Subject: Running humanoid for road races

Hello,

We stage robot road races and teach legged control. We need a full-size humanoid robot that runs a half marathon (21.1 km) on closed city roads, untethered, beside human runners. We want 50 a year.

It should read as an adult, 1.6 to 2.0 m tall with everything fitted, and weigh no more than 55 kg ready to run. It must hold 10 km/h on tarmac with normal camber and joints. A crew can attend it at the roadside for up to a minute, but no more often than every 30 minutes, and its computers must not restart. Each hand should carry 1 kg strapped on, such as a flag. Light rain and road dust must not end a race.

Runners will bump into it, so it has to be soft around the waist. A marshal must be able to cut all drive power both at the robot and from a distance, with the computers left alive so that we keep the log.

It has to fit what we own:
- 48 V chargers.
- Ordinary running shoes, EU size 42.
- A gantry with two M8 eye bolts, 170 mm apart.
- A dome lidar with a 72 mm base and four M3 threads on a 42 mm circle. It needs a clear view over the whole front half.
- A satellite antenna, 134 mm across and 40 mm high, with four M4 threads on an 80 mm circle. It needs open sky.

The build cost should stay under 60,000 euros each, bought parts included. Our builder is a precision machine shop. There is no money for moulds, dies or casting patterns, and a small team of fitters does all the assembly.

Please tell us plainly where you can't meet a figure.

Regards,
Race operations

## Design

**What a running step asks of the joints**

In running, the ground pushes with about 2.5 times body weight. I size for 62 kg, because the first mass sum lands above the 55 kg asked: 2.5 × 62 × 9.81 = 1,520 N on one leg.

- Knee, about 150 mm off the line of force: 1,520 × 0.15 = 228 N m.
- Ankle, with the pressure about 90 mm ahead: 137 N m.
- Hip roll, with the foot under the body's middle and the axis 68 mm aside: 103 N m.

At 10 km/h a leg swings through in about 0.4 s. The knee folds some 80 degrees in half of that, which is 7 rad/s on average and about 11 at the peak. I set 15 rad/s for hips and knees.

**Twenty axes and no waist**

A leg that turns, balances and meets a cambered road needs three axes at the hip, one at the knee and two at the ankle. An arm gets three at the shoulder and one at the elbow, to counter the legs' swing. A waist joint would help, but the motor, gears and bearing of a medium drive alone weigh 1.3 kg, and the arms can do that work. The hands are passive, which saves mass and money.

**One drive in four sizes**

Buying twenty finished actuators would take most of the budget. I buy motors, gear sets and bearings, and the shop turns the housings. All four sizes share one layout, so one set of routines and one assembly method serve a thousand drives a year.

An outer-rotor motor surrounds a two-stage planetary set, and a crossed-roller bearing carries the output. At 20:1, 15 rad/s means 2,865 rpm at the motor. A 100:1 reducer would need 14,300 rpm and would resist being driven back at landing. With 94% gear efficiency, rounded down:

- Hip pitch and knee: 16 × 20 × 0.94 = 300 N m peak, 94 rated.
- Hip roll and yaw: 9.5 × 20 × 0.94 = 178 peak, 54 rated.
- Arms: 1.5 × 36 × 0.94 = 50 peak, 14 rated.

Each drive has its driver board and two absolute encoders in the rear cover. The output has a lip seal, and cover and socket have O-rings. There are no brakes, since they would add mass at every joint.

**Hips carried at both ends**

The order is roll, yaw, pitch. The roll drive sits behind the pelvis. If it alone held the leg, its bearing would take the whole overhang, so a 6005 ball bearing in a front plate carries the other end, 174 mm away. Dowels align both plates on the pelvis deck. The pitch drive lies inboard of the thigh, under the yaw drive.

**Keeping the knee drive off the knee**

The bought parts of a large drive weigh 2.1 kg. Mounted on the knee axis they would add 2.1 × (0.415² − 0.151²) = 0.31 kg m² about the hip, compared with a seat 150 mm below it. On the hip axis the inertia would be lower still, but the rod would grow from 265 to 415 mm and buckle at 0.41 of the load. I take the middle place.

A 58 mm crank, a rod and a 58 mm lever form a parallelogram, so the knee gets the drive's torque unchanged through 0 to 140 degrees. Rod force does change. Near the straight leg its lever shrinks to 19 mm, and 300 / 0.0191 = 15.7 kN. The rod's weakest section is at its eyes, two walls of 5 × 13 mm: 15,700 / 130 = 121 MPa. Three times that at the bore's edge, 363 MPa, stays under 7075-T6's yield of about 500; fatigue there has yet to be worked out. The rod is in tension when the leg pushes. A buffered steel post stops the shin at both ends.

**Two small drives for both ankle axes**

One ankle drive gives 90 N m peak, too little for the 137 needed. Two of them, one above the other in the upper shin, work the foot through rods. Moving together they pitch it with 180 N m; opposed, they roll it with 93. Their axes lie 84 and 170 mm below the knee, so the foot stays light. At full pitch a rod carries about 3 kN, and its 11 × 8 mm carbon tube sees 3,000 / 44.8 = 67 MPa. A steel cross joins shin and foot.

**Feeding it for two hours**

The race's 2.1 hours at an assumed 1.5 kW take about 3.2 kWh, or 3.3 packs of 4.7 kg. One pack that is exchanged saves over 10 kg. It is a 48 V, 20 Ah pack that slides in from the back, mates blind and is held by two thumb screws. A small auxiliary pack keeps the computers alive meanwhile. The stop button and the radio stop lie in series with the main contactor's coil, so either one cuts the drives.

**Sensors and soft waist**

Antenna and lidar both want the top. The antenna goes above, on three 10 mm posts that all stand in the rear half of the lidar's view. Right over the dome it would hide the steep upward view, so its seat lies back by half its width, 134 / 2 = 67 mm. That also leaves its load only 24 mm off the posts' middle, against 43. A 78 mm air tube round the trunk takes bumps. Elbows and knee drives stand out beyond it, so foam pads, 12 and 20 mm thick, cover their outer faces. Padding every cover would add bulk and trap heat.

**Making fifty without moulds**

Links are milled from 7075-T6: thighs and shins from billet, torso and pelvis as flat plates. Corners are therefore radiused for cutters, and pockets open toward a face. Round pieces are turned. Mast and arm tubes are 6061-T6, where stiffness and cost matter more than strength. The battery box is laser-cut and bent 5052. Body covers and hands are PA12, sintered from powder, so their curves need no tool. The rims on the slanted faces of thighs and shins have to be deburred by hand.

**Cables, assembly and service**

Ten fused feeds leave the power board, four to each leg and one to each arm. Each harness carries power and CAN FD from drive to drive. At hips, knees and shoulders it hangs outside in loops. Clips hold those of the legs, where a damaged harness can be changed without opening the limb.

Drives are built and run in first. Roll drives, cradles, yaw drives, hip brackets and pitch drives go on the pelvis, then the torso, the rubber sheet round the leg cables and the front plate. Legs and mast follow as finished units, and so do the arms once the shoulder's bracket and roll drive are on. The torso covers slide off fore and aft with arms and mast in place.

**Check against the brief**

- Height: met, 72 + 435 + 415 + 135 + 743 = 1,800 mm upright, within 1.6 to 2.0 m.
- Mass: missed. Trunk 18.5 + 2 × 21.6 for the limbs gives about 62 kg, 12% over. The knee and hip drives are the price of the torque. Can you accept 62 kg? If not, 7 kg must come off links and drives, at a cost in torque.
- 10 km/h over 21.1 km, with camber and joints: to be tested. Peak torques and speeds cover the step above; heating over a race is unproven. At the ankle's ratio of r.m.s. to peak, 59 / 140, the knee needs 96 N m against 94 rated, so its own duty has to be worked out and its cooling improved if that holds.
- 30 minutes between stops: to be tested. 960 Wh allows 1.9 kW on average.
- One-minute stop without a restart: to be tested. No tools are needed, but with the pack out the joints go limp, so the robot has to be held up. Your gantry must stand at the stop and carry it by the eye bolts before the pack comes out, and the test has to include screwing them in.
- 1 kg in each hand: to be tested. Held straight out, the load asks 5.5 N m and the arm about 8.3 (3.4 kg at an assumed 0.25 m). That uses up the rated 14, so there is no continuous margin, and the load has to ride on a bent arm. A step's 2.5 g asks 35 N m of the 50 peak.
- Rain and dust: to be tested. The drives are sealed. Open vents would let rain and dust into the torso, and open windows in the deck would let splashes reach the power board. So filter mats lie behind the vents, with printed hoods over those at the sides and back, and the bib over the upper chest's. The chest grille lies below the bib and has only its mat; it still needs a hood. The deck's outer windows are pockets with a 3 mm floor, and a slit rubber sheet closes the middle one round the leg cables. Round the pelvis the torso is still open from below, by a gap to the covers of 19 mm in front and 7.5 mm at the sides and back. Splashes and dust can pass the mats there, so a rubber apron has to close it. The eye bolts' empty holes need plugs. Cooling has to be tested with all of this.
- Soft waist: missed at the elbows' tips. The forearm's collar passes them with 3 mm to spare, too little for foam, so a soft sleeve over the whole joint has to be worked out; the model doesn't have one. The rest is to be tested: the bumps, and the drives' heating under their pads.
- Stops: met by the circuit: both open the contactor, and the computers are fed ahead of it. The robot collapses when cut. The legs' driver boards then short the motor windings, each on charge it has stored, since the cut takes its supply too. That brakes the legs; the fall, the room it needs among runners, and the radio's range have to be tested.
- Chargers: to be tested. The pack has 13 lithium-ion cells in series, so a charger has to end at 54.6 V and its plug has to suit.
- Shoes: to be tested. The 201 mm foot plate is shorter than a size 42 last, 280 mm, but heel and collar have to be tried in your pair.
- Eye bolts, antenna and the lidar's mount: met. The M8 threads are 2 × 85 = 170 mm apart, the M4 and M3 holes lie on 80 and 42 mm circles, and nothing stands above the antenna.
- Lidar's view: met. Nothing stands in its front half or hangs over it.
- No moulds, dies or patterns: met for the pieces the shop makes. The thin shaft seals are bought to order, and any tooling charge for them is still open.
- 60,000 euros: not costed. The shared drive, passive hands and tool-free processes serve it; quotes and shop hours have to settle it.
- 50 a year: not shown. It means some 20 drives a week, so the fitters' hours have to be added up.

Other weak spots: full ankle roll is lost near the ends of ankle pitch, and there the shin and rods press the shoe's collar and tongue aside. The controller must limit roll there and keep the legs off each other. The hip cable loop has almost no spare bend radius at full outward roll and has to be lengthened. A shoulder yaw drive stalled at its peak may yield bracket corners locally, so they need larger radii or the drive a lower torque limit.

design.py (build123d, millimetres) builds the pieces and their assembly, and ends with product, the parts list, where each made piece names the folder of its shop programs. Its other words: bodies: what moves as one, the first standing still; joins: how the copies of a body hold; joints: a tree, each at 0 in the pose drawn; loops: pins that close a linkage; couples: gears, screws, belts and cables; cables: drawn only; order: each copy with the way it comes from, and how far; show: about six seconds of the product at work; yearly: how many are made in a year; spec: the ratings, loads, sizes and flows of such a product; drives: what moves each axis; tools: tool points with their payload; balances: it walks, flies, swims or balances. Part 1 of 5:

FILE: design.py
"""Every link is drawn upright in a frame of its own: x to the robot's left, y to its back, z up.
Handed pieces are drawn for the left side and mirrored for the right."""

import math
from bisect import bisect
from collections import defaultdict
from dataclasses import dataclass, replace
from functools import cache
from itertools import accumulate, cycle

from build123d import *


LEFT, RIGHT = 1, -1
SIDES = {"right": RIGHT, "left": LEFT}

# Skeleton
HIP_X = 68  # roll and yaw axes from the middle
HIP_DROP = 135  # pitch axis under the roll axis
LEG_X = 118  # plane of knee and ankle
THIGH, SHIN, ANKLE_H = 415, 435, 72
SHOULDER_X, SHOULDER_Z = 197, 457
UPPER_ARM = 272
ARM_BACK, FOREARM_OUT = 7, 5  # each limb lies toward the output of the drive that swings it
ELBOW_FORWARD, FOREARM_BACK = 22, 17  # offsets that let the arm fold
WRIST, FINGERTIP = 200, 346  # from the elbow
MAST_TOP = 743
PELVIS_Z = 923.0

AXES = {
    "hip roll": ((-45, 45), -2, 5),
    "hip yaw": ((-60, 60), -6, 13),
    "hip pitch": ((-40, 100), 63, -5),
    "knee": ((0, 140), 102, 49),
    "ankle pitch": ((-50, 50), -14, -28),
    "ankle roll": ((-25, 25), 0, 0),
    "shoulder pitch": ((-160, 160), -50, -20),
    "shoulder roll": ((-10, 140), 22, 42),
    "shoulder yaw": ((-170, 170), 11, 47),
    "elbow": ((0, 150), 66, 132),
}

# Fits
PILOT_PLAY = 0.1  # off every spigot
PRESS = 0.04  # interference of pressed pins, hubs and bushes
CUP_FIT = 0.03  # a drawn-cup needle bearing's R6 seat in light metal lies so far under its size
RING_FIT, DOWEL_FIT, SEAL_FIT = 0.06, 0.012, 0.2  # oversize of ring gears, dowels and rubber-cased seals
BOND_GAP = 0.02  # for retaining compound, where the seat has to run true
NEEDLE_PLAY = 0.03
GLUE_GAP = 0.1
LEAD_IN = 0.5
SHELL, SEAM = 2.5, 0.3  # wall of printed covers, and what each stands back from a seam

# Every screw goes in with medium-strength threadlocker, which also seals the tapped holes of the drives.

PITCH = {2: 0.4, 2.5: 0.45, 3: 0.5, 4: 0.7, 5: 0.8, 6: 1, 8: 1.25}
CLEARANCE = {2: 2.4, 2.5: 2.9, 3: 3.4, 4: 4.5, 5: 5.5, 6: 6.6, 8: 9}
HEAD = {2: 3.8, 2.5: 4.5, 3: 5.5, 4: 7, 5: 8.5, 6: 10, 8: 13}
BUTTON = {3: 5.7, 4: 7.6, 5: 9.5, 8: 14}
STANDARDS = {"Screw": "ISO4762", "Sunk screw": "ISO10642", "Button screw": "ISO7380"}
LENGTHS = (5, 6, 8, 10, 12, 16, 20, 25, 30, 35, 40, 45, 50)
SINK_UNDER = 0.15  # a countersunk head lies so far under its face

X, Y, Z = Vector(1, 0, 0), Vector(0, 1, 0), Vector(0, 0, 1)
DOWN = (Align.CENTER, Align.CENTER, Align.MAX)
UP = (Align.CENTER, Align.CENTER, Align.MIN)
CUT = Mode.SUBTRACT


# ---------------------------------------------------------------- Sketches and features


def spot(origin, z_dir, x_dir=None):
    return Plane(origin, x_dir=x_dir, z_dir=z_dir).location


def polar(diameter, angle):
    return diameter / 2 * math.cos(math.radians(angle)), diameter / 2 * math.sin(math.radians(angle))


def around(count, first=0):
    return [first + 360 * k / count for k in range(count)]


def across(x):
    """Side view at x: sketch in (y, z), extrude toward +x."""
    return Plane.YZ.offset(x)


def behind(y):
    """Front view at y: sketch in (x, z), extrude toward the front."""
    return Plane.XZ.offset(-y)


def level(z):
    return Plane.XY.offset(z)


def closed(plane, corners):
    """A face through corners, each given as one point, two points of a chamfer or three of an arc."""
    edges = []
    for here, onward in zip(corners, corners[1:] + corners[:1]):
        if len(here) > 1:
            edges.append(Edge.make_three_point_arc(*here) if len(here) == 3 else Edge.make_line(*here))
        if (onward[0] - here[-1]).length > 1e-6:
            edges.append(Edge.make_line(here[-1], onward[0]))
    face = Face(Wire(edges))
    return plane * (face if face.normal_at().Z > 0 else -face)


def outline(plane, points, chamfers=False):
    """A polygon of (u, v) or (u, v, size); size is the corner's radius, or its chamfer."""
    corners = []
    for before, point, after in zip(points[-1:] + points[:-1], points, points[1:] + points[:1]):
        at, size = Vector(*point[:2]), point[2] if len(point) > 2 else 0
        back, on = ((Vector(*p[:2]) - at).normalized() for p in (before, after))
        half = math.radians(back.get_angle(on)) / 2
        if not size:
            corners.append([at])
        elif chamfers:
            corners.append([at + back * size, at + on * size])
        else:
            crown = at + (back + on).normalized() * (size / math.sin(half) - size)
            corners.append([at + back * (size / math.tan(half)), crown, at + on * (size / math.tan(half))])
    return closed(plane, corners)


def belt(plane, circles):
    """The outline that a belt takes anticlockwise round circles (u, v, r); a negative r is a hollow."""
    normals = []
    for (u, v, r), (u2, v2, r2) in zip(circles, circles[1:] + circles[:1]):
        normals.append(math.atan2(v2 - v, u2 - u) - math.acos((r - r2) / math.hypot(u2 - u, v2 - v)))
    corners = []
    for (u, v, r), first, last in zip(circles, normals[-1:] + normals[:-1], normals):
        sweep = (last - first) % math.tau if r > 0 else -((first - last) % math.tau)
        turns = (first, first + sweep / 2, last) if r else (first,)
        corners.append([Vector(u + r * math.cos(t), v + r * math.sin(t)) for t in turns])
    return closed(plane, corners)


def oblong(plane, u0, u1, v0, v1, r=0):
    return outline(plane, [(u0, v0, r), (u1, v0, r), (u1, v1, r), (u0, v1, r)])


def disc(plane, u, v, d):
    return plane * Pos(u, v) * Face(Wire.make_circle(d / 2))


def softened(sketch, radius):
    """The sketch with every sharp corner rounded."""
    face = sketch.faces()[0]
    ways = lambda v: [e.tangent_at(Vector(v)) for e in face.edges() if any((Vector(w) - Vector(v)).length < 1e-6 for w in e.vertices())]
    return face.fillet_2d(radius, [v for v in face.vertices() if (t := ways(v))[0].cross(t[-1]).length > 0.02])


def pocket(plane, sketch, radius=5.5):
    """What a cutter of that radius reaches of a sketch drawn in XY."""
    return plane * Face(sketch.faces().sort_by(SortBy.AREA)[-1].outer_wire().offset_2d(-radius).offset_2d(radius))


def half_section(points, plane=Plane.XZ):
    """Half the section of a turned shape, from (diameter, z) or (diameter, z, chamfer)."""
    return outline(plane, [(p[0] / 2, *p[1:]) for p in points], chamfers=True)


def cut_turned(spots, points):
    """Cuts the turned shape at every spot."""
    with Locations(*spots):
        add(Solid.revolve(half_section(points), 360, Axis.Z), mode=CUT)


def bore(spots, d, depth, lead_in=0):
    mouth = [(d + 2 * lead_in, 0), (d, -lead_in)] if lead_in else [(d, 0)]
    cut_turned(spots, [(0, 0), *mouth, (d, -depth), (0, -depth)])


def barrel(radius, start, end, edge):
    """A drum along z with its far edge rounded."""
    return Solid.revolve(outline(Plane.XZ, [(0, start), (radius, start), (radius, end, edge), (0, end)]), 360, Axis.Z)


def groove_ring(root, front, back):
    """What a grooving tool takes from the outside."""
    return Solid.revolve(half_section([(root, front), (root + 10, front), (root + 10, back), (root, back)]), 360, Axis.Z)


def undercut(d, front, back):
    """What a grooving tool takes from the inside."""
    bore([Pos(0, 0, front)], d, front - back)


def dowel_holes(spots, d, depth):
    """Blind, and reamed to half a millimetre short of the drill."""
    cut_turned(spots, [(0, 0), (d + 0.6, 0), (d, -0.3), (d, -depth), (d - 0.2, -depth), (d - 0.2, -depth - 0.5), (0, -depth - 0.5)])


def on_face(plane, points):
    return [plane.location * Pos(*p) for p in points]


@dataclass(frozen=True)
class Screws:
    """Like screws. A spot lies under the head, with the shank along its -z; grip is what the screw passes before its thread."""

    kind: str
    d: float
    length: int
    grip: float
    spots: list

    @property
    def name(self):
        return f"{self.kind} M{self.d}x{self.length}"

    def threads(self, depth):
        """The tapped holes of a bought part that takes these screws."""
        ends = lambda at: [tuple((at * Pos(0, 0, -z)).position) for z in (self.grip, self.grip + depth)]
        return [{"male": False, "d": self.d, "pitch": PITCH[self.d], "from": ends(at)[0], "to": ends(at)[1]} for at in self.spots]


def pass_holes(screws, counterbore=0):
    d, head = CLEARANCE[screws.d], HEAD[screws.d] + 1
    if screws.kind == "Sunk screw":
        head = 2.24 * screws.d
        mouth = [(0, 1), (head + 2, 1), (d, (d - head) / 2)]
    else:
        mouth = [(0, counterbore), (head, counterbore), (head, 0), (d, 0)] if counterbore else [(0, 0), (d, 0)]
    cut_turned(screws.spots, [*mouth, (d, -screws.grip), (0, -screws.grip)])


def tap_holes(screws, through=0):
    """Tapped through a wall of that thickness, or blind: two pitches past the tip, and drilled two more."""
    d, pitch, start = screws.d, PITCH[screws.d], -screws.grip + 0.5
    end = -screws.grip - through if through else -screws.length - 2 * pitch
    run_out = [] if through else [(d - pitch, end), (d - pitch, end - 2 * pitch)]
    cut_turned(screws.spots, [(0, start), (d, start), (d, end), *run_out, (0, end - (0 if through else 2 * pitch))])


def hand(part, side, plane=Plane.YZ):
    return part if side == LEFT else part.mirror(plane)


# ---------------------------------------------------------------- Sculpted bodies


def section_wire(x, y0, y1, z0, z1, fullness, mid):
    """A superellipse across X, widest at height mid. Fullness 2 is an ellipse, 6 nearly square."""
    y, half, edges = (y0 + y1) / 2, (y1 - y0) / 2, []
    for high in (z1 - mid, z0 - mid):
        turns = [k * math.pi / 400 for k in range(401)]
        rise = [abs(math.sin(t)) ** (2 / fullness) if 0 < k < 400 else 0 for k, t in enumerate(turns)]
        fine = [Vector(x, y + half * math.copysign(abs(math.cos(t)) ** (2 / fullness), math.cos(t)), mid + high * r) for t, r in zip(turns, rise)]
        run = [0, *accumulate((b - a).length for a, b in zip(fine, fine[1:]))]
        steps = [(bisect(run, s := run[-1] * k / 12) - 1, s) for k in range(1, 12)]
        points = [fine[0], *(fine[i] + (fine[i + 1] - fine[i]) * ((s - run[i]) / (run[i + 1] - run[i])) for i, s in steps), fine[-1]]
        ways = [Vector(0, 0, way * high).normalized() * (run[-1] / 12) for way in (1, -1)]
        edges.append(Edge.make_spline(points, ways, parameters=list(range(13)), scale=False))
    return Wire(edges)


def domed(row, depth, about=None):
    """Rows that close an end: a dome, or the section turned about its own "y" or "z"."""
    x, y0, y1, z0, z1, fullness, mid = row
    y, rows = (y0 + y1) / 2, []
    for f in (0.12, 0.2, 0.3, 0.4, 0.5, 0.6, 0.7, 0.8, 0.87, 0.93, 0.97, 0.99, 1):
        along = (1 - (1 - f * f) ** (fullness / 2)) ** (1 / fullness)
        fy, fz, full = along if about == "y" else f, along if about == "z" else f, fullness * (0.72 + 0.28 * f ** 3 if about else 1)
        rows.append((x + depth * (1 - math.sqrt(1 - f * f)), y + (y0 - y) * fy, y + (y1 - y) * fy, mid + (z0 - mid) * fz, mid + (z1 - mid) * fz, full, mid))
    return rows


def evened(rows, count):
    """Rows at even steps, on curves through the given ones that never overshoot them."""
    steps = [math.hypot(b[0] - a[0], max(abs(v - u) for u, v in zip(a[1:5], b[1:5]))) for a, b in zip(rows, rows[1:])]
    rates = [[(v - u) / h for u, v in zip(a, b)] for a, b, h in zip(rows, rows[1:], steps)]
    slopes = [rates[0], *([2 * p * q / (p + q) if p * q > 0 else 0 for p, q in zip(a, b)] for a, b in zip(rates, rates[1:])), rates[-1]]
    out = []
    for i in range(count):
        s, k = i * sum(steps) / (count - 1), 0
        while k < len(steps) - 1 and s > steps[k]:
            s, k = s - steps[k], k + 1
        t, h = s / steps[k], steps[k]
        out.append([(1 + 2 * t) * (1 - t) ** 2 * a + t * (1 - t) ** 2 * h * p + t * t * (3 - 2 * t) * b + t * t * (t - 1) * h * q
                    for a, b, p, q in zip(rows[k], rows[k + 1], slopes[k], slopes[k + 1])])
    return out


def sculpted(rows, at=Plane.XY, wall=0, start=0, end=0, about=None, count=24, rocker=(0, math.inf)):
    """A smooth solid along X through rows (x, y0, y1, z0, z1, fullness, mid), with domes start and end deep. With wall: the room inside it.
    rocker: the x from which it curves upward, and the radius."""
    rows = [[*r[:6], r[6] if len(r) > 6 else (r[3] + r[4]) / 2] for r in rows]
    rows[0][0], rows[-1][0] = rows[0][0] + start, rows[-1][0] - end
    slope = lambda k, i: (rows[k + 1][i] - rows[k - 1][i]) / (rows[k + 1][0] - rows[k - 1][0]) if 0 < k < len(rows) - 1 else 0
    rows = [(r[0], *(r[i] + (wall if i % 2 else -wall) * math.hypot(1, slope(k, i)) for i in range(1, 5)), *r[5:]) for k, r in enumerate(rows)]
    for way, depth in ((1, start), (-1, end)):
        first, *rest = rows[::way]
        first = (first[0] - way * (depth - wall if depth else bool(wall)), *first[1:])
        rows = [*(domed(first, way * (depth - wall), about) if depth else [first]), *rest][::way]
    lift = lambda x: Pos(0, 0, max(0, x - rocker[0]) ** 2 / (2 * rocker[1]))
    return Solid.make_loft([at * (lift(row[0]) * section_wire(*row)) for row in evened(rows, count)])


# ---------------------------------------------------------------- Standard parts


def make_screw(kind, d, length):
    tip = [(d, -length, 0.1 * d), (0, -length)]
    top = {"Screw": d, "Button screw": 0.55 * d, "Sunk screw": 0}[kind]
    with BuildPart() as screw:
        if kind == "Screw":
            revolve(half_section([(0, top), (HEAD[d], top, 0.1 * d), (HEAD[d], 0), (d, 0), *tip]), Axis.Z)
        elif kind == "Button screw":
            revolve(half_section([(0, top), (0.8 * d, top), (0.9 * BUTTON[d], 0.4 * top), (BUTTON[d], 0.15 * top), (BUTTON[d], 0), (d, 0), *tip]), Axis.Z)
        else:
            revolve(half_section([(0, 0), (2.24 * d, 0), (d, -0.62 * d), *tip]), Axis.Z)
        with BuildSketch(level(top)):
            RegularPolygon((0.4 if kind == "Screw" else 0.3) * d, 6, major_radius=False)
        extrude(amount=-0.4 * d, mode=CUT)
    return screw.part


def make_ring(inside, outside, height, edge=0):
    """A plain ring or, with no inside, a pin or disc, standing on z = 0."""
    with BuildPart() as ring:
        revolve(half_section([(inside, 0, edge if inside else 0), (outside, 0, edge), (outside, height, edge), (inside, height, edge if inside else 0)]), Axis.Z)
    return ring.part


def make_ball_ring(d, outside, width, outer):
    """One ring of a ball bearing; the balls are drawn as a ridge on the inner ring."""
    race, ball = d + 0.32 * (outside - d) + (0.1 if outer else 0), width / 5
    rim, edge = (outside, 0.3) if outer else (d, 0.2)
    with BuildPart() as ring:
        revolve(half_section([(rim, 0, edge), (rim, width, edge), (race, width), (race, width / 2 + ball), (race + 2 * ball, width / 2),
                              (race, width / 2 - ball), (race, 0)]), Axis.Z)
    return ring.part


def make_insert(d, length):
    with BuildPart() as insert:
        revolve(half_section([(d, 0), (d + 1, 0), (d + 1, -length), (d, -length)]), Axis.Z)
    return insert.part


def make_e_clip(groove, outside, thickness):
    """DIN 6799, open toward +x."""
    with BuildPart() as clip:
        with BuildSketch():
            Circle(outside / 2)
            Circle(groove / 2, mode=CUT)
            Rectangle(outside, 0.85 * groove, align=(Align.MIN, Align.CENTER), mode=CUT)
        extrude(amount=thickness)
    return clip.part


def make_nut(d, flats, height):
    with BuildPart() as nut:
        with BuildSketch():
            RegularPolygon(flats / 2, 6, major_radius=False)
            Circle(d / 2, mode=CUT)
        extrude(amount=height)
    return nut.part


# ---------------------------------------------------------------- Drives
# A frameless outer-rotor motor round a two-stage planetary set. The mounting shoulder is z = 0,

CASE_WALL, BOARD_T, FLOOR = 2, 1.6, 2.4
SEAL_STEP, SEAL_RAMP = 0.5, 1.4  # the O-ring passes the screw holes untouched, and then climbs 20 degrees to its land
COVER_KEY, KEY_PLAY = (2, 6), 0.1  # a dowel in a slot of the rim clocks the cover before the motor's pins or the O-ring touch
CORD, SOCKET_CORD = 1.5, 1  # of the O-rings round cover and socket, both squeezed by a fifth
CLAMP_GAP = 0.15  # stays open beside the output bearing's inner ring, so that the screws clamp it
RING_PINCH = 0.02  # of its outer ring, by a spigot that is faced to the measured ring; the screws seat the gear case on the housing itself
CARRIER_PILOT = 4  # the planet carrier is centred by so much of the output bearing's bore
ENCODER_RING_T, ENCODER_MAGNET_T, SENSOR_ROOM = 2.5, 1.5, 1.5
TRACK_ROOM = 1.3  # from the board to the rotor's encoder ring, which gives the iC-MU its reading gap of 0.4
MOTOR_PLUG_T, MOTOR_SOCKET_T, EAR_T = 5, 2.2, 2
PIN_PLAY, PIN_TAIL = 0.2, BOARD_T + 0.5  # of what is soldered through a board


@dataclass(frozen=True)
class Drive:
    size: str
    kind: str  # two sizes share their rotor bearings, encoders and plugs
    d: int  # over the housing
    nose: int  # pilot diameter
    nose_h: int
    face: int  # output face above the shoulder
    lip: float  # a link reaches so far over the output flange
    front: int  # wall behind the shoulder
    bearing: tuple  # crossed rollers: bore, outside, width
    seal: tuple  # bore, outside, depth of its seat
    mount: tuple  # screws: size, count, circle
    output: tuple  # screws: size, count, circle
    dowel: tuple  # diameter, length, circle
    case_screw: tuple  # size, length, circle, flange under it
    centre: int  # hole through the link
    gear: tuple  # outside, pitch circle of the ring, depth of the set
    stages: tuple  # ratios; the first stage has three planets and the second four
    teeth: tuple  # their width in each stage, for a flank pressure under 1500 MPa at peak torque
    carrier_t: int
    stator: tuple  # bore, outside, stack, end winding
    magnet_t: float
    bell: tuple  # rim, web, length of the hub
    rotor_bearing: tuple
    shaft: tuple  # across the flats of its bore, journal of the bell, stem of the output encoder
    encoder: tuple  # outside of the rotor's ring, and the radius at which its chip lies
    board_screw: float
    room: int  # behind the board
    pad: tuple  # over the transistors: x from and to, half its length, thickness as squeezed
    cover_screws: int
    socket: int
    plug: tuple  # width, length, height
    motor_plug: tuple  # from the wall to the pins, their pitch and diameter
    motor: tuple  # N m rated and peak, A peak; wound so that the back-EMF at full speed stays under the 27.7 V a phase that 48 V gives

    bore = property(lambda m: m.d - 2 * CASE_WALL)
    land = property(lambda m: m.bore - 2 * SEAL_STEP)  # of the O-ring and the motor plug
    ratio = property(lambda m: m.stages[0] * m.stages[1])
    seat_top = property(lambda m: m.nose_h - m.seal[2])
    seat = property(lambda m: m.seat_top - m.bearing[2])
    carrier_top = property(lambda m: m.seat + CARRIER_PILOT)
    carrier_back = property(lambda m: m.carrier_top - m.carrier_t)
    hub_foot = property(lambda m: m.carrier_top + CLAMP_GAP)
    flange_back = property(lambda m: -m.front - m.case_screw[3])
    stack_front = property(lambda m: m.flange_back - m.case_screw[0] - 1 - m.stator[3])
    stack_back = property(lambda m: m.stack_front - m.stator[2])
    gear_end = property(lambda m: -m.gear[2])
    journal_front = property(lambda m: m.gear_end - 1)
    journal_back = property(lambda m: m.journal_front - 2 * m.rotor_bearing[2])
    collar = property(lambda m: round(m.rotor_bearing[0] + 0.28 * (m.rotor_bearing[1] - m.rotor_bearing[0]), 1))
    web = property(lambda m: m.journal_back - 2.5)
    hub_end = property(lambda m: m.web - m.bell[2])
    shaft_end = property(lambda m: m.hub_end - 1)
    track_face = property(lambda m: m.hub_end - ENCODER_RING_T)
    target_face = property(lambda m: m.board_front + SENSOR_ROOM)  # of the output's magnet
    stem_end = property(lambda m: m.target_face + ENCODER_MAGNET_T)
    bell_d = property(lambda m: m.bore - 4)
    bell_bore = property(lambda m: m.bell_d - 2 * m.bell[0])
    board_d = property(lambda m: m.d - 11)
    board_circle = property(lambda m: m.board_d - 6)
    opening = property(lambda m: m.board_circle - 6)  # of the ledge that carries the board
    board_front = property(lambda m: m.track_face - TRACK_ROOM)
    board_back = property(lambda m: m.board_front - BOARD_T)
    back = property(lambda m: round(m.board_back - m.room - FLOOR, 1))
    spigot_tip = property(lambda m: m.board_front + 2)
    ramp = property(lambda m: m.board_back - 1)
    key_z = property(lambda m: m.board_back - 2.5)
    key_slot = property(lambda m: m.key_z + COVER_KEY[0] / 2 + 0.3)
    rim = property(lambda m: m.board_back - 7)
    socket_x = property(lambda m: (m.opening - m.socket) / 2 - 1.5)
    socket_hole = property(lambda m: m.socket + 0.2)
    socket_root = property(lambda m: round(m.socket_hole - 1.6 * SOCKET_CORD, 1))
    ear = property(lambda m: m.socket / 2 + 6.5)  # from the plug's pin to its screw
    pins_x = property(lambda m: m.motor_plug[0] - m.land / 2)
    motor_plug_z = property(lambda m: m.spigot_tip + 0.5 + MOTOR_PLUG_T / 2)


LARGE = Drive("Large", "Leg", d=132, nose=106, nose_h=16, face=20, lip=1.5, front=10, bearing=(70, 100, 13), seal=(80, 90, 5), mount=(5, 8, 116),
              output=(6, 8, 54), dowel=(5, 30, 58), case_screw=(5, 12, 116, 5), centre=36, gear=(78, 71, 46), stages=(5, 4), teeth=(8, 16), carrier_t=10,
              stator=(84, 110, 28, 4), magnet_t=5, bell=(1.5, 2, 8.2), rotor_bearing=(15, 24, 5), shaft=(9, 20, 4), encoder=(34.5, 13.5), board_screw=2.5,
              room=7, pad=(-40, -28, 32, 4.7), cover_screws=6, socket=16, plug=(18, 30, 13), motor_plug=(17.5, 14, 3.5), motor=(5, 16, 120))
MEDIUM = replace(LARGE, size="Medium", d=116, nose=96, front=9, bearing=(60, 90, 13), seal=(70, 80, 5), mount=(5, 8, 105), output=(5, 8, 46), dowel=(5, 30, 50),
                 case_screw=(4, 12, 102, 4), centre=30, gear=(66, 60, 35), teeth=(6, 13), carrier_t=9, stator=(72, 95, 20, 3), magnet_t=4.5, bell=(1.5, 2, 7.2),
                 pad=(-32, -20, 32, 4.7), motor=(2.9, 9.5, 72))
SMALL = Drive("Small", "Arm", d=72, nose=58, nose_h=8, face=11, lip=1, front=8, bearing=(30, 55, 10), seal=(37, 47, 3), mount=(3, 6, 64),
              output=(4, 6, 21), dowel=(2, 20, 25), case_screw=(3, 10, 61, 3), centre=10, gear=(40, 36, 27), stages=(7.2, 5), teeth=(4.5, 11), carrier_t=7,
              stator=(43, 56, 14, 2), magnet_t=2.5, bell=(1, 1.5, 6.2), rotor_bearing=(8, 14, 4), shaft=(5, 11, 2), encoder=(30, 11.2), board_screw=2,
              room=6, pad=(-17.5, -11.5, 14, 5), cover_screws=3, socket=10, plug=(12, 20, 9), motor_plug=(13.5, 9, 2), motor=(0.42, 1.5, 20))
# The pair in a shin gives 64 N m rated and 180 peak; a running stance asks 140 at its height, and 59 as the stride's r.m.s.
ANKLE = replace(SMALL, size="Ankle", d=80, nose=63, bearing=(35, 60, 10), seal=(42, 52, 3), mount=(4, 8, 71), output=(5, 6, 25), dowel=(3, 24, 28),
                case_screw=(4, 10, 67, 4), gear=(47, 42, 33), stages=(6, 5), teeth=(5, 14), carrier_t=9, stator=(50, 64, 22, 2),
                pad=(-21, -13, 17.5, 5), motor=(1.15, 3.2, 35))
GEAR_EFFICIENCY = 0.94


def bolt_circle(at, count, circle, z):
    return [at * Pos(*polar(circle, a), z) for a in around(count, 180 / count)]


def mount_screws(m, seat=Location(), grip=0):
    """Through a bracket into the drive's shoulder."""
    d, count, circle = m.mount
    length = max(n for n in LENGTHS if n <= grip + m.front - 0.5)
    return Screws("Screw", d, length, grip, bolt_circle(seat, count, circle, grip))


def link_screws(m, hub=Location(), grip=0, kind="Screw"):
    """Through a link and the output flange into the planet carrier. The hub lies on the output face."""
    d, count, circle = m.output
    length = max(n for n in LENGTHS if n <= grip + m.face - m.carrier_top + m.carrier_t - 0.5)
    return Screws(kind, d, length, grip, bolt_circle(hub, count, circle, grip))


def carrier_screws(m):
    return Screws("Screw", m.output[0], 0, 0, bolt_circle(Location(), *m.output[1:], m.carrier_top))


def case_screws(m):
    d, length, circle, flange = m.case_screw
    return Screws("Screw", d, length, flange, [spot((*polar(circle, a), m.flange_back), -Z) for a in around(m.mount[1])])


def board_screws(m):
    return Screws("Screw", m.board_screw, 6, BOARD_T, [Pos(*polar(m.board_circle, a), m.board_front) for a in around(4, 45)])


def wall_screws(m, angles, z, wall):
    return Screws("Sunk screw", 3, 8, wall, [spot((*polar(m.d - 2 * SINK_UNDER, a), z), (*polar(2, a), 0)) for a in angles])


def cover_screws(m):
    return wall_screws(m, around(m.cover_screws, 90), m.board_back - 3, CASE_WALL)


def motor_plug_screw(m):
    return wall_screws(m, [180], m.motor_plug_z, CASE_WALL + SEAL_STEP)


def key_seat(m):
    """On the cover's spigot, behind the motor plug."""
    return spot(((PILOT_PLAY - m.bore) / 2, 0, m.key_z), -X)


def plug_screw(m):
    return Screws("Button screw", 3, 6, EAR_T, [spot((m.socket_x + m.ear, 0, m.back - EAR_T), -Z)])


def clip_screws(m):
    """The covers of the legs' drives take a cable clip on either side of the plug."""
    angles = () if m is SMALL else (60, -60)
    return Screws("Button screw", 3, 6, EAR_T, [spot((*polar(2 * (m.socket_x + m.ear), a), m.back - EAR_T), -Z) for a in angles])


def cut_drive_seat(m, seat, screws, thickness=None, counterbore=0):
    bore([seat * Rot(180, 0, 0)], m.nose, thickness or screws.grip, LEAD_IN)
    pass_holes(screws, counterbore)


def cut_output_seat(m, hub, screws, counterbore=0):
    inward, depth = hub * Rot(180, 0, 0), screws.grip + counterbore + 1
    bore([inward * Pos(0, 0, m.lip)], m.seal[0], m.lip, 0.3)
    bore([inward], m.centre, depth)
    bore([inward * Pos(m.dowel[2] / 2, 0)], m.dowel[0], depth)
    pass_holes(screws, counterbore)


def housing_section(m):
    pilot, seat = m.nose - PILOT_PLAY, m.bearing[1]
    return [(m.seal[1], m.nose_h, 0.3), (pilot, m.nose_h, LEAD_IN), (pilot, 0), (m.d, 0, 1), (m.d, m.rim, 0.3), (m.bore, m.rim, 0.7), (m.bore, m.ramp),
            (m.land, m.ramp + SEAL_RAMP), (m.land, -m.front), (seat, -m.front, LEAD_IN), (seat, m.seat_top), (m.seal[1], m.seat_top)]


def housing_recess(m):
    """Diameter and ends of an undercut: beyond the land the wall carries nothing but the cover, and is turned thin."""
    return m.bore + 2 * SEAL_STEP, -m.front, m.motor_plug_z + 4


def make_housing(m):
    slot = (COVER_KEY[0] + KEY_PLAY) / 2
    with BuildPart() as housing:
        revolve(half_section(housing_section(m)), Axis.Z)
        undercut(*housing_recess(m))
        extrude(oblong(level(m.rim), -m.d, 0, -slot, slot), m.key_slot - m.rim, mode=CUT)
        tap_holes(mount_screws(m), through=m.front)
        tap_holes(case_screws(m), through=m.front)
        pass_holes(cover_screws(m))
        pass_holes(motor_plug_screw(m))
    return housing.part


def flange_section(m):
    head, hub, hollow = m.seal[0] - PILOT_PLAY, m.bearing[0] + 0.02, m.output[2] - 2 * m.output[0]
    return [(hollow, m.face, LEAD_IN), (head, m.face, LEAD_IN), (head, m.seat_top, 0.3), (hub, m.seat_top), (hub, m.hub_foot, LEAD_IN), (hollow, m.hub_foot, LEAD_IN)]


def make_flange(m):
    with BuildPart() as flange:
        revolve(half_section(flange_section(m)), Axis.Z)
        bore(bolt_circle(Location(), *m.output[1:], m.face), CLEARANCE[m.output[0]], m.face - m.hub_foot)
        bore([Pos(m.dowel[2] / 2, 0, m.face)], m.dowel[0], m.face - m.hub_foot)
    return flange.part


def gear_case_section(m):
    spigot, relief, tube = m.bearing[1] - PILOT_PLAY, m.seal[1], m.stator[0] - GLUE_GAP
    boss, lip, seat = m.rotor_bearing[1] + 5, m.rotor_bearing[1] - 2.5, m.rotor_bearing[1] + BOND_GAP
    face, rim, tube_end, boss_end = m.seat + RING_PINCH, m.land - 0.4, m.gear_end - 2, m.journal_back - 1
    return [(relief, face), (spigot, face, 0.3), (spigot, -m.front), (rim, -m.front, LEAD_IN), (rim, m.flange_back, LEAD_IN),
            (m.stator[0] + 3, m.flange_back), (m.stator[0] + 3, m.stack_front), (tube, m.stack_front), (tube, tube_end, LEAD_IN), (boss, tube_end),
            (boss, boss_end, LEAD_IN), (lip, boss_end), (lip, m.journal_back), (seat, m.journal_back), (seat, m.gear_end, 0.3),
            (m.gear[0], m.gear_end), (m.gear[0], m.carrier_back, LEAD_IN), (relief, m.carrier_back)]


def make_gear_case(m):
    with BuildPart() as case:
        revolve(half_section(gear_case_section(m)), Axis.Z)
        pass_holes(case_screws(m))
    return case.part


def rotor_shaft_section(m):
    """It slides into its bearings with the bell already on, and is bonded there."""
    inside, journal, seat = m.shaft[0], m.shaft[1] + PRESS, m.rotor_bearing[0] - BOND_GAP
    stop, pilot = m.shaft[1] + 3, m.shaft[1] - BOND_GAP
    return [(inside, m.journal_front, 0.3), (seat, m.journal_front, 0.3), (seat, m.journal_back), (m.collar, m.journal_back), (m.collar, m.web + 1),
            (stop, m.web + 1), (stop, m.web), (journal, m.web), (journal, m.hub_end), (pilot, m.hub_end), (pilot, m.shaft_end, 0.3), (inside, m.shaft_end)]


def make_rotor_shaft(m):
    with BuildPart() as shaft:
        revolve(half_section(rotor_shaft_section(m)), Axis.Z)
        with BuildSketch(level(m.shaft_end)):
            RegularPolygon(m.shaft[0] / 2, 6, major_radius=False)  # drives the sun
        extrude(amount=m.journal_front - m.shaft_end, mode=CUT)
    return shaft.part


def bell_section(m):
    web_back, hub, ledge = m.web - m.bell[1], m.shaft[1] + 7, m.bell_bore - 2
    return [(m.bell_bore, m.stack_front, 0.3), (m.bell_d, m.stack_front), (m.bell_d, web_back, LEAD_IN), (hub, web_back), (hub, m.hub_end, LEAD_IN),
            (m.shaft[1], m.hub_end), (m.shaft[1], m.web, 0.3), (ledge, m.web), (ledge, m.stack_back), (m.bell_bore, m.stack_back)]


def make_bell(m):
    with BuildPart() as bell:
        revolve(half_section(bell_section(m)), Axis.Z)
        bore(bolt_circle(Location(), 6, round(0.62 * m.bell_d), m.web), round(0.18 * m.bell_d), m.bell[1])
    return bell.part


def cover_groove(m):
    """Diameter at the root, and the flanks, of the O-ring's groove."""
    return m.land - 1.6 * CORD, m.spigot_tip - 1, m.spigot_tip - 3


def cover_section(m):
    spigot, tip, room, floor = m.bore - PILOT_PLAY, m.land - PILOT_PLAY, m.board_d + 1, m.back + FLOOR
    return [(0, m.back), (m.d, m.back, m.room - 5), (m.d, m.rim), (spigot, m.rim), (spigot, m.ramp), (tip, m.ramp + SEAL_STEP), (tip, m.spigot_tip, LEAD_IN),
            (room, m.spigot_tip, LEAD_IN), (room, m.board_back), (m.opening, m.board_back), (m.opening, floor), (0, floor)]


def make_cover(m):
    with BuildPart() as cover:
        revolve(half_section(cover_section(m)), Axis.Z)
        add(groove_ring(*cover_groove(m)), mode=CUT)
        for screws in (board_screws(m), cover_screws(m), plug_screw(m), clip_screws(m)):
            if screws.spots:
                tap_holes(screws)
        dowel_holes([key_seat(m)], COVER_KEY[0], COVER_KEY[1] - CASE_WALL)
        bore([Pos(m.socket_x, 0, m.back + FLOOR)], m.socket_hole, FLOOR, 0.3)
    return cover.part


def make_driver_board(m):
    with BuildPart() as board:
        with BuildSketch():
            Circle(m.board_d / 2)
            with PolarLocations(m.board_circle / 2, 4, 45):
                Circle(m.board_screw / 2 + 0.1, mode=CUT)
            for x, y, pin in [*((m.pins_x, y, pin) for y, pin in motor_pins(m)), *((m.socket_x + x, y, pin) for x, y, pin in socket_pins(m))]:
                with Locations((x, y)):
                    Circle((pin + PIN_PLAY) / 2, mode=CUT)
        extrude(amount=BOARD_T)
    return board.part


def make_roller_ring(m, outer):
    """One ring of the crossed-roller bearing; the rollers are drawn as a ridge on the inner ring."""
    inside, outside, width = m.bearing
    race, middle, roller = (inside + outside) / 2 + (0.05 if outer else -0.05), m.seat + width / 2, width / 4
    rim, edge = outside if outer else inside, min(0.6, width / 12)
    with BuildPart() as ring:
        revolve(half_section([(rim, m.seat, edge), (rim, m.seat_top, edge), (race, m.seat_top), (race, middle + roller),
                              (race + 2 * roller, middle), (race, middle - roller), (race, m.seat)]), Axis.Z)
    return ring.part


def make_lip_seal(m):
    """The lip is drawn as it lies on the flange."""
    shaft, case, low, high = m.seal[0] - PILOT_PLAY, m.seal[1] + SEAL_FIT, m.seat_top + 0.5, m.nose_h - 0.5
    with BuildPart() as seal:
        revolve(half_section([(case, low, 0.3), (case, high), (shaft + 1, high), (shaft, low + 0.6), (shaft, low)]), Axis.Z)
    return seal.part


def make_o_ring(inside, cord):
    with BuildPart() as ring:
        Torus((inside + cord) / 2, cord / 2)
    return ring.part


def o_ring_bore(m):
    return round(cover_groove(m)[0] - 0.1, 1)


def gear_rows(m):
    """Front and back of the output stage and of the input stage."""
    top, bottom = m.carrier_back - 0.5, m.gear_end + 0.5
    return (top, top - m.teeth[1]), (bottom + m.teeth[0], bottom)


def make_ring_gear(m):
    """Teeth are drawn to their pitch circles. Between the stages the ring has none."""
    (top, low), (high, _) = gear_rows(m)
    pitch, relief, outside = m.gear[1], m.gear[0] - 2.5, m.gear[0] + RING_FIT
    with BuildPart() as ring:
        revolve(half_section([(pitch, top), (outside, top, 0.3), (outside, m.gear_end, LEAD_IN), (pitch, m.gear_end), (pitch, high), (relief, high), (relief, low), (pitch, low)]), Axis.Z)
    return ring.part


def make_carrier(m):
    """Output carrier, and the stem that takes its angle back to the encoder. Planet pins and the second sun are hollow."""
    # Both stages' planets and the first stage's spider are drawn as one body with it
    (top, low), (high, bottom) = gear_rows(m)
    first, second = (m.gear[1] / (ratio - 1) for ratio in m.stages)
    (screw, _, circle), pilot, web, stem = m.output, m.bearing[0] - 0.01, m.carrier_back + 1.5, m.shaft[2]
    hollow, waist, shoulder = circle - 2 * screw, max(circle + 1.7 * screw, m.dowel[2] + 1.5 * m.dowel[0]), m.gear[0] - 1
    spider, spider_t = high + 0.5, min(4, low - high - 1)
    with BuildPart() as carrier:
        revolve(half_section([(0, web), (hollow, web), (hollow, m.carrier_top), (pilot, m.carrier_top, LEAD_IN), (pilot, m.seat), (shoulder, m.seat), (shoulder, m.seat - 2),
                              (waist, m.seat - 2), (waist, m.carrier_back), (stem, m.carrier_back), (stem, m.stem_end), (0, m.stem_end)]), Axis.Z)
        extrude(disc(level(spider), 0, 0, second - 0.4), m.carrier_back - spider)
        extrude(belt(level(spider), [(*polar((m.gear[1] + first) / 2, a), (m.gear[1] - first) / 7) for a in around(3)]), spider_t)
        extrude(disc(level(spider), 0, 0, 0.7 * second) - disc(level(spider), 0, 0, stem), m.carrier_back - spider, mode=CUT)
        for sun, angles, front, back, root in ((second, around(4, 45), top, low, m.carrier_back), (first, around(3), high, bottom, spider)):
            planet, spots = (m.gear[1] - sun) / 2, [Pos(*polar((m.gear[1] + sun) / 2, a), back) for a in angles]
            with Locations(*spots):
                Cylinder(planet / 2 - 0.2, front - back, align=UP)
                Cylinder(0.28 * planet, root - back, align=UP)
                Cylinder(0.21 * planet, root - back, align=UP, mode=CUT)
        bore(carrier_screws(m).spots, screw, m.carrier_t)
        bore([Pos(m.dowel[2] / 2, 0, m.carrier_top)], m.dowel[0], (m.dowel[1] - m.face + m.carrier_top) / 2)
    return carrier.part


def make_sun(m):
    """Its hexagon stem lies in the rotor shaft."""
    pinion, inside, top = m.gear[1] / (m.stages[0] - 1), m.shaft[2] + 0.6, gear_rows(m)[1][0]
    with BuildPart() as sun:
        revolve(half_section([(0, top), (pinion, top), (pinion, m.gear_end), (m.collar, m.gear_end), (m.collar, m.journal_front), (0, m.journal_front)]), Axis.Z)
        with BuildSketch(level(m.journal_front)):
            RegularPolygon((m.shaft[0] - GLUE_GAP) / 2, 6, major_radius=False)
        extrude(amount=m.hub_end - m.journal_front)
        chamfer(sun.faces().sort_by(Axis.Z)[0].edges(), 0.3)
        bore([Pos(0, 0, top)], inside, top - m.hub_end)
    return sun.part


def make_stator(m):
    """Core with its slots, and the potted end windings."""
    inside, outside, stack, end = m.stator
    with BuildPart() as stator:
        revolve(half_section([(inside, m.stack_front, 0.4), (inside + 4, m.stack_front), (inside + 4, m.stack_front + end), (outside - 2, m.stack_front + end, end / 3),
                              (outside - 2, m.stack_front), (outside, m.stack_front), (outside, m.stack_back), (outside - 2, m.stack_back),
                              (outside - 2, m.stack_back - end, end / 3), (inside + 4, m.stack_back - end), (inside + 4, m.stack_back), (inside, m.stack_back)]), Axis.Z)
        with Locations((0, 0, m.stack_front - stack / 2)), PolarLocations(outside / 2, 18, 10):
            Box(outside - inside - 6, outside / 60, stack + 2 * end, mode=CUT)
    return stator.part


def make_magnet_ring(m):
    return make_ring(m.bell_bore - 2 * m.magnet_t, m.bell_bore - GLUE_GAP, m.stator[2], 0.4)


def keyed(m, play=0):
    """Section of the plug's pin: a round with a flat."""
    r = m.socket / 2 - 1.5 - play
    return disc(Plane.XY, 0, 0, 2 * r) - oblong(Plane.XY, 0.7 * r, 2 * r, -r, r)


def socket_pins(m):
    """x, y and diameter of the two power pins and of the bus's two."""
    power, bus = 0.23 * m.socket, 0.34 * m.socket
    return [(0, -power, m.motor_plug[2]), (0, power, m.motor_plug[2]), (-bus, 0, 0.8), (bus, 0, 0.8)]


def make_socket(m):
    """Its mouth is z = 0, in the cover's face."""
    with BuildPart() as socket:
        Cylinder(m.socket / 2, m.room + FLOOR, align=UP)
        with Locations((0, 0, FLOOR / 2 - 0.7 * SOCKET_CORD)):
            add(make_ring(m.socket_root, m.socket + 1, 1.4 * SOCKET_CORD), mode=CUT)
        extrude(keyed(m), 6, mode=CUT)
        for x, y, pin in socket_pins(m):
            extrude(disc(level(m.room + FLOOR), x, y, pin), PIN_TAIL)
    return socket.part


def make_plug(m):
    """A tee: the harness comes in at one end and goes on from the other. A screw through its ear holds it on the cover."""
    width, length, height = m.plug
    with BuildPart() as plug:
        extrude(oblong(Plane.XY, -width / 2, width / 2, -length / 2, length / 2, 1.5), -height)
        extrude(oblong(Plane.XY, 0, m.ear + 3.5, -4, 4, 3), -EAR_T)
        bore([Pos(m.ear, 0)], CLEARANCE[3], EAR_T)
        extrude(keyed(m), 5.5)
    return plug.part


def motor_pins(m):
    """y and diameter of the three phases' pins and of the thermistor's two."""
    _, pitch, pin = m.motor_plug
    return [(k * pitch / 2, 0.8 if k % 2 else pin) for k in range(-2, 3)]


def motor_pin_block(m, plane, x):
    """One corner is cut off as a key."""
    _, pitch, pin = m.motor_plug
    half, end = pin / 2 + 2, pitch + pin / 2 + 2
    return outline(plane, [(x - half, -end), (x + half, -end), (x + half, end, 1.5), (x - half, end)], chamfers=True)


def make_motor_plug(m):
    """Ends the motor's leads, and is screwed to the housing's wall behind the bell. The wall is x = 0."""
    reach, half = m.motor_plug[0], MOTOR_PLUG_T / 2
    with BuildPart() as plug:
        extrude(motor_pin_block(m, level(-half), reach), MOTOR_PLUG_T)
        extrude(oblong(level(-half), 0, reach, -5, 5) & disc(level(-half), m.land / 2, 0, m.land), MOTOR_PLUG_T)
        for y, pin in motor_pins(m):
            bore([spot((reach, y, -half), -Z)], pin, MOTOR_PLUG_T - 0.5, 0.4)
        tap_holes(motor_plug_thread(), through=7.5)
    return plug.part


def motor_plug_thread():
    return Screws("Sunk screw", 3, 8, 0, [spot((0, 0, 0), -X)])


def make_motor_socket(m):
    """Stands on the board's front, and mates as the cover goes home."""
    with BuildPart() as socket:
        extrude(motor_pin_block(m, Plane.XY, 0), MOTOR_SOCKET_T)
        for y, pin in motor_pins(m):
            with Locations((0, y, -PIN_TAIL)):
                add(make_ring(0, pin, PIN_TAIL + MOTOR_SOCKET_T + 4.3, pin / 5))
    return socket.part


def clip_eye(d):
    """Where a cable of that diameter lies in its clip, from under the screw's head. It runs along y."""
    return d / 2 + 4.5, 0, d / 2 + 1 - EAR_T


def make_cable_clip(d):
    x, _, z = clip_eye(d)
    with BuildPart() as clip:
        extrude(oblong(Plane.XY, -4, x, -4, 4), -EAR_T)
        extrude(disc(behind(4), x, z, d + 1.9), 8)
        extrude(disc(behind(4), x, z, d), 8, mode=CUT)
        bore([Location()], CLEARANCE[3], EAR_T)
    return clip.part


def make_thermal_pad(m):
    """Drawn as the transistors squeeze it."""
    with BuildPart() as pad:
        extrude(oblong(Plane.XY, *m.pad[:2], -m.pad[2], m.pad[2], 2), m.pad[3])
    return pad.part


# ---------------------------------------------------------------- Pelvis
# The origin lies between the roll axes, on the line of the yaw axes.

FRAME_X = 94  # inner faces of the torso's side plates
DECK_Z = (80, 92)
FRONT_PLATE_Y, REAR_PLATE_Y = (-93, -79), (86, 94)
ROLL_BEARING, ROLL_BORE = (25, 47, 12), 46.98  # 6005 in an N7 seat
ROLL_SEAT = spot((HIP_X, REAR_PLATE_Y[1], 0), -Y, Z)
ROLL_MOUNT = mount_screws(MEDIUM, ROLL_SEAT, REAR_PLATE_Y[1] - REAR_PLATE_Y[0])
DECK_MID = sum(DECK_Z) / 2
DECK_SCREW_X = (-72, -52, -32, 32, 52, 72)
FRONT_SCREWS = Screws("Screw", 5, 20, 8, [spot((x, FRONT_PLATE_Y[1] - 8, DECK_MID), -Y) for x in DECK_SCREW_X])
REAR_SCREWS = Screws("Screw", 5, 20, 8, [spot((x, REAR_PLATE_Y[1], DECK_MID), Y) for x in DECK_SCREW_X])
FRAME_DOWEL, PLATE_DOWEL = (6, 16), (4, 12)  # each is pressed through a plate, and half of it stands in a blind hole. Its spot lies in the joint and looks at the plate
DOWEL_PRESS = 0.02  # the plate's hole is reamed so much under size, so that it grips an m6 pin at every tolerance
FRONT_DOWELS, REAR_DOWELS = ([spot((x, y, DECK_MID), way, X) for x in (-62, 62)] for y, way in ((FRONT_PLATE_Y[1], -Y), (REAR_PLATE_Y[0], Y)))  # align the roll bearings

# Clips at the foot of the rear plate take the pull of the hip's loops off the power board: the knee's harness in front, the pitch drive's behind
KNEE_HARNESS_CLIP = Screws("Button screw", 3, 6, EAR_T, [spot((17, REAR_PLATE_Y[0] - EAR_T, -40), -Y, -X)])
PITCH_HARNESS_CLIP = Screws("Button screw", 3, 6, EAR_T, [spot((14.6, REAR_PLATE_Y[1] + EAR_T, -34), Y, -X)])


def cut_dowel_seats(spots, dowel):
    dowel_holes(spots, dowel[0], dowel[1] / 2 + 0.5)


def dowel_pass(dowel):
    return round(dowel[0] - DOWEL_PRESS, 2)


def cut_dowel_passes(spots, dowel, thickness):
    bore([at * Pos(0, 0, thickness) for at in spots], dowel_pass(dowel), thickness, 0.3)


def make_dowel(d, length):
    with BuildPart() as dowel:
        revolve(half_section([(0, -length / 2), (d + DOWEL_FIT, -length / 2, 0.1 * d), (d + DOWEL_FIT, length / 2, 0.1 * d), (0, length / 2)]), Axis.Z)
    return dowel.part


def make_diamond_pin(d, length):
    """Its shank is pressed in. Its g6 head is relieved along x, where the round dowel stands, so that their distance may scatter."""
    shank, head = d + DOWEL_FIT, d - 0.01
    with BuildPart() as part:
        revolve(half_section([(0, -length / 2), (head, -length / 2, 0.1 * d), (head, -0.5), (0.9 * d, -0.5), (0.9 * d, 0.5), (shank, 0.5), (shank, length / 2, 0.1 * d), (0, length / 2)]), Axis.Z)
        extrude(disc(Plane.XY, 0, 0, 2 * d) - outline(Plane.XY, [(0.35 * d, 0), (0, 0.7 * d), (-0.35 * d, 0), (0, -0.7 * d)]), -length, mode=CUT)
    return part.part


def make_pelvis_front():
    front, back = FRONT_PLATE_Y
    with BuildPart() as plate:
        extrude(belt(behind(back), [(-HIP_X, -6, 35), (0, -190, -154), (HIP_X, -6, 35), (78, DECK_Z[1] - 8, 8), (-78, DECK_Z[1] - 8, 8)]), back - front)
        chamfer(plate.faces().sort_by(Axis.Y)[0].edges(), 1.5)
        for x in (-HIP_X, HIP_X):
            bore([spot((x, back, 0), Y)], ROLL_BORE, ROLL_BEARING[2], LEAD_IN)
            bore([spot((x, back, 0), Y)], ROLL_BEARING[1] - 4, back - front)
        extrude(oblong(behind(back), -28, 28, -22, 24, 20), back - front, mode=CUT)
        extrude(oblong(behind(front + 1), -HIP_X, HIP_X, -3.5, 3.5), 1, mode=CUT)  # channel between the three openings
        extrude(outline(behind(back), [(-90, 30, 8), (90, 30, 8), (82, 76, 8), (-82, 76, 8)]), back - front - 3, mode=CUT)  # pocket in the back
        for way in (1, -1):
            extrude(oblong(behind(front + 1), *sorted((way * 26, way * 48)), -33, -26, 3.4), 1, mode=CUT)
            bore([spot((way * 30, front, 42), -Y)], 7, 3)
        pass_holes(FRONT_SCREWS, counterbore=6)
        cut_dowel_passes(FRONT_DOWELS, FRAME_DOWEL, back - front)
    return plate.part


def make_pelvis_rear():
    front, back = REAR_PLATE_Y
    with BuildPart() as plate:
        ring = MEDIUM.d / 2 + 6
        extrude(belt(behind(back), [(-HIP_X, 0, ring), (0, -76, -30), (HIP_X, 0, ring), (80, DECK_Z[1] - 8, 8), (-80, DECK_Z[1] - 8, 8)]), back - front)
        for side in (LEFT, RIGHT):
            seat = Pos((side - 1) * HIP_X, 0, 0) * ROLL_SEAT
            cut_drive_seat(MEDIUM, seat, mount_screws(MEDIUM, seat, ROLL_MOUNT.grip))
        extrude(outline(behind(back), [(0, 20, 7), (36, 74, 7), (-36, 74, 7)]), back - front, mode=CUT)  # way of the leg cables
        pass_holes(REAR_SCREWS)
        for screws in (KNEE_HARNESS_CLIP, PITCH_HARNESS_CLIP):
            tap_holes(both_sides(screws), through=back - front)
        cut_dowel_passes(REAR_DOWELS, FRAME_DOWEL, back - front)
    return plate.part


# Roll cradle: a tub round the yaw drive, carried by the roll drive behind and a journal in front
TUB_D, TUB_TOP, TUB_FLOOR = 124, 20, (-38, -30)
CHEEK_R, CHEEK_INSIDE, CHEEK_FRONT, ACCESS_D = 40, 64, -72, 58
ROLL_HUB = spot((0, REAR_PLATE_Y[1] - MEDIUM.face, 0), -Y, Z)
ROLL_LINK = link_screws(MEDIUM, ROLL_HUB, 10)
YAW_SEAT = spot((0, 0, TUB_FLOOR[1]), -Z, Y)
YAW_MOUNT = mount_screws(MEDIUM, YAW_SEAT, TUB_FLOOR[1] - TUB_FLOOR[0])
JOURNAL_FLANGE = 5
JOURNAL_SCREWS = Screws("Sunk screw", 4, 12, JOURNAL_FLANGE - SINK_UNDER,
                        bolt_circle(spot((0, CHEEK_FRONT, 0), -Y, X), 4, 69, JOURNAL_FLANGE - SINK_UNDER))

def make_cradle():
    rear = ROLL_HUB.position.Y + MEDIUM.lip
    with BuildPart() as cradle:
        extrude(softened(disc(level(TUB_FLOOR[0]), 0, 0, TUB_D) + oblong(level(TUB_FLOOR[0]), -CHEEK_R, CHEEK_R, CHEEK_FRONT, rear), 9), CHEEK_R - TUB_FLOOR[0])
        extrude(softened(disc(level(TUB_FLOOR[1]), 0, 0, MEDIUM.d + 2) + oblong(level(TUB_FLOOR[1]), -35, 35, -CHEEK_INSIDE, CHEEK_INSIDE), 8.5), 80, mode=CUT)
        extrude(oblong(level(TUB_TOP), -70, 70, -CHEEK_INSIDE, CHEEK_INSIDE), 30, mode=CUT)
        for side in (LEFT, RIGHT):
            extrude(oblong(level(TUB_TOP), *sorted((side * 33, side * 70)), -80, 80), 30, mode=CUT)
            bore([spot((side * TUB_D / 2, 0, -6), X * side)], 22, 8)
        cut_drive_seat(MEDIUM, YAW_SEAT, YAW_MOUNT)
        cut_output_seat(MEDIUM, ROLL_HUB, ROLL_LINK)
        bore([spot((0, CHEEK_FRONT, 0), -Y)], ACCESS_D, 12, LEAD_IN)
        tap_holes(JOURNAL_SCREWS, through=-CHEEK_FRONT - CHEEK_INSIDE + 0.5)
    return cradle.part


def journal_section():
    """z runs forward from the cradle's cheek."""
    shoulder, seat = CHEEK_FRONT - FRONT_PLATE_Y[1], ROLL_BEARING[0] - 0.01
    tip, spigot = shoulder + ROLL_BEARING[2], ACCESS_D - PILOT_PLAY
    return [(16, tip, LEAD_IN), (seat, tip, LEAD_IN), (seat, shoulder), (31, shoulder), (31, JOURNAL_FLANGE), (81, JOURNAL_FLANGE, LEAD_IN), (81, 0),
            (spigot, 0), (spigot, -4, LEAD_IN), (50, -4), (50, -1), (16, -1)]


JOURNAL_AT = spot((0, CHEEK_FRONT, 0), -Y, X)


def make_journal():
    with BuildPart() as journal:
        revolve(half_section(journal_section()), Axis.Z)
        pass_holes(Screws("Sunk screw", 4, 12, JOURNAL_FLANGE, [JOURNAL_AT.inverse() * at for at in JOURNAL_SCREWS.spots]))
    return journal.part


# Hip bracket: a ribbed saddle under the yaw drive, and a ring that holds the pitch drive
YAW_HUB = spot((0, 0, TUB_FLOOR[1] - MEDIUM.face), -Z, X)
SADDLE_T = 12
YAW_LINK = link_screws(MEDIUM, YAW_HUB, SADDLE_T - MEDIUM.lip)
HIP_RING_X, SADDLE_HALF, HIP_RING = (57, 66), 40, (0, 5 - HIP_DROP, 72)
HIP_FILLET, HIP_RIB_Y, HIP_HAUNCH = 4, 38, 9  # between saddle and ring; inner face of the side ribs; how far from the ring the saddle thickens between them
PITCH_SEAT = spot((HIP_RING_X[0], 0, -HIP_DROP), X, -Z)
PITCH_MOUNT = mount_screws(LARGE, PITCH_SEAT, HIP_RING_X[1] - HIP_RING_X[0])


def make_hip_bracket():
    """Two ribs run from the saddle round the pitch drive and die out at its axis; their arch meets the ring with a radius."""
    top, (inner, outer) = YAW_HUB.position.Z + MEDIUM.lip, HIP_RING_X
    arch, under = LARGE.d / 2 + HIP_FILLET - 0.5, top - SADDLE_T
    section = lambda plane: belt(plane, [HIP_RING, (SADDLE_HALF + 12, under + 2, -12), (SADDLE_HALF, top, 0), (-SADDLE_HALF, top, 0), (-SADDLE_HALF - 12, under + 2, -12)])
    with BuildPart() as bracket:
        extrude(section(across(0)), outer)
        extrude(outline(behind(80), [(0, under), (4, under, 9), (inner - 14, under - 32, 60), (inner, -HIP_DROP, 20), (inner, -2 * HIP_DROP), (0, -2 * HIP_DROP)]), 160, mode=CUT)
        extrude(oblong(across(0), -HIP_RIB_Y, HIP_RIB_Y, -HIP_DROP, under, 10.5), inner - HIP_HAUNCH, mode=CUT)
        add(spot((inner, 0, -HIP_DROP), X) * barrel(arch, -inner, 0, HIP_FILLET), mode=CUT)
        extrude(disc(level(top), 0, 0, 2 * SADDLE_HALF), -SADDLE_T)
        chamfer(bracket.faces().sort_by(Axis.X)[-1].edges(), 1.5)
        cut_drive_seat(LARGE, PITCH_SEAT, PITCH_MOUNT)
        cut_output_seat(MEDIUM, YAW_HUB, YAW_LINK)
    return bracket.part


# ---------------------------------------------------------------- Thigh
# The origin is the hip pitch axis, in the plane of the knee. A truss outside, a channel inside for the knee's rod.

TRUSS_X, CHANNEL_X, INSIDE_X = (25.5, 67), 31, 22
HIP_R, HIP_WEB, THIGH_WALL = 66, 7, 3.5
KNEE_DRIVE = (15, -150)  # y, z
KNEE_RING_R = 71
TAPER_Z = (-222, -292)  # where the truss runs into the channel
PITCH_HUB = spot((HIP_RING_X[0] + LARGE.face - (LEG_X - HIP_X), 0, 0), X, -Z)
PITCH_LINK = link_screws(LARGE, PITCH_HUB, 9)
KNEE_SEAT = spot((33, *KNEE_DRIVE), -X, -Z)
KNEE_MOUNT = mount_screws(LARGE, KNEE_SEAT, KNEE_SEAT.position.X - INSIDE_X)
KNEE_BEARING = (20, 26, 12)  # full-complement drawn cup DL 20 12: 26 kN static, against 8.5 kN of the rod's greatest pull
KNEE_SEAT_BORE, KNEE_BOSS_X = KNEE_BEARING[1] - CUP_FIT, CHANNEL_X - KNEE_BEARING[2]
THRUST_WASHER, KNEE_PLAY = (20.2, 36, 1.5), 0.2
STOP_POST, STOP_SEAT, BUFFER_D = (8, 55), 6, 16
KNEE_STOP = (5, 74 - THIGH)  # y, z of the post whose sleeve stops the shin both ways
LOWER_THIGH = [(330, -215, 400), (-36, 7 - THIGH, 22), (0, -THIGH, 30), (104, 78 - THIGH, -92), (*KNEE_DRIVE, KNEE_RING_R)]
CHANNEL_TOP, CHANNEL_WALL = [(8, -94.5, 20), (-46, -94.5, 20)], 3
PLATE_BOSSES = [(-55.5, -85), (-63, -190), (-63, -252), (55, -100), (80, -150), (39, -246), (14, -300)]
PLATE_SCREWS = Screws("Screw", 4, 12, 4.5, [spot((-INSIDE_X - 4.5, y, z), -X) for y, z in PLATE_BOSSES])
PLATE_DOWELS = [spot((-INSIDE_X, y, z), -X) for y, z in ((-63, -222), (22, -274))]  # align the knee's bearings and carry the rod's pull
THIGH_CLIP = Screws("Button screw", 3, 6, EAR_T, [spot((CHANNEL_X + EAR_T, -26, -324), X, (0, 5, 2))])  # holds the top of the knee's loop
HIP_CAP_T, KNEE_CAP_T, KNEE_CAP_D = 3, 3, 48
HIP_CAP_SCREWS = Screws("Sunk screw", 3, 10, HIP_CAP_T - SINK_UNDER, bolt_circle(Location(), 4, 116, HIP_CAP_T - SINK_UNDER))
KNEE_CAP_SCREWS = Screws("Sunk screw", 3, 10, KNEE_CAP_T - SINK_UNDER, [Pos(*polar(38, a), KNEE_CAP_T - SINK_UNDER) for a in around(3)])
HIP_CAP_AT = spot((TRUSS_X[1], 0, 0), X, Z)
KNEE_CAP_AT = {way: spot((way * CHANNEL_X, 0, -THIGH), X * way, Z) for way in (1, -1)}
SIDE_WINDOWS = [[(-80, -192), (-22, -192), (-22, -220), (-80, -272)], [(-16, -192), (90, -192), (90, -312), (-16, -220)],
                [(-19, -225), (-56, -258), (-51, -296), (0, -296), (17, -256)]]
HIP_POCKETS = [[(-80, 0), (-2, 0), (11, -130), (-80, -130)], [(2, 0), (100, 0), (100, -130), (15, -130)]]
FRONT_TRIANGLES = range(-70, -195, -31)  # their middles; each points the other way than the last
TRUSS_CHORD = 9  # left whole outside them: it takes the pull of a stance's sideways moment
CHEEK_POCKET = [(-56, -342, 6.5), (-6, -342, 6.5), (6, -362, 6.5), (10, -388, 6.5), (-20, -392, 6.5), (-28, -424, 6.5), (-52, -413, 6.5)]  # inside each cheek of the knee
CHEEK_POCKET_DEPTH = 5


def moved(screws, at):
    return Screws(screws.kind, screws.d, screws.length, screws.grip, [at * place for place in screws.spots])


def channel(plane, inset=0):
    """Side outline of the channel and of its plate."""
    return belt(plane, [(y, z, r - inset) for y, z, r in [*CHANNEL_TOP, *LOWER_THIGH]])


def channel_room(plane):
    """Inside the channel's walls, round the bosses of the plate's screws and dowels."""
    room = channel(Plane.XY, CHANNEL_WALL)
    for y, z in PLATE_BOSSES:
        room -= disc(Plane.XY, y, z, 10)
    for at in PLATE_DOWELS:
        room -= disc(Plane.XY, at.position.Y, at.position.Z, 12)
    return pocket(plane, room, 6.5)


def truss_room(corners):
    """A field of the truss, inside its rim and outside the rings of hip and knee drive."""
    rim = belt(Plane.XY, [(y, z, r - THIGH_WALL) for y, z, r in [(0, 0, HIP_R), *LOWER_THIGH]])
    return (rim & outline(Plane.XY, corners)) - disc(Plane.XY, 0, 0, 2 * HIP_R - 2) - disc(Plane.XY, *KNEE_DRIVE, 2 * KNEE_RING_R - 2)


def add_knee_seat(way):
    at = KNEE_CAP_AT[way]
    extrude(disc(across(way * INSIDE_X), 0, -THIGH, THRUST_WASHER[1] - 2), way * (KNEE_BOSS_X - INSIDE_X))
    bore([at], KNEE_SEAT_BORE, KNEE_BEARING[2], LEAD_IN)
    tap_holes(moved(KNEE_CAP_SCREWS, at), through=CHANNEL_X - INSIDE_X)
    dowel_holes([spot((way * INSIDE_X, *KNEE_STOP), X * -way)], STOP_POST[0], STOP_SEAT)
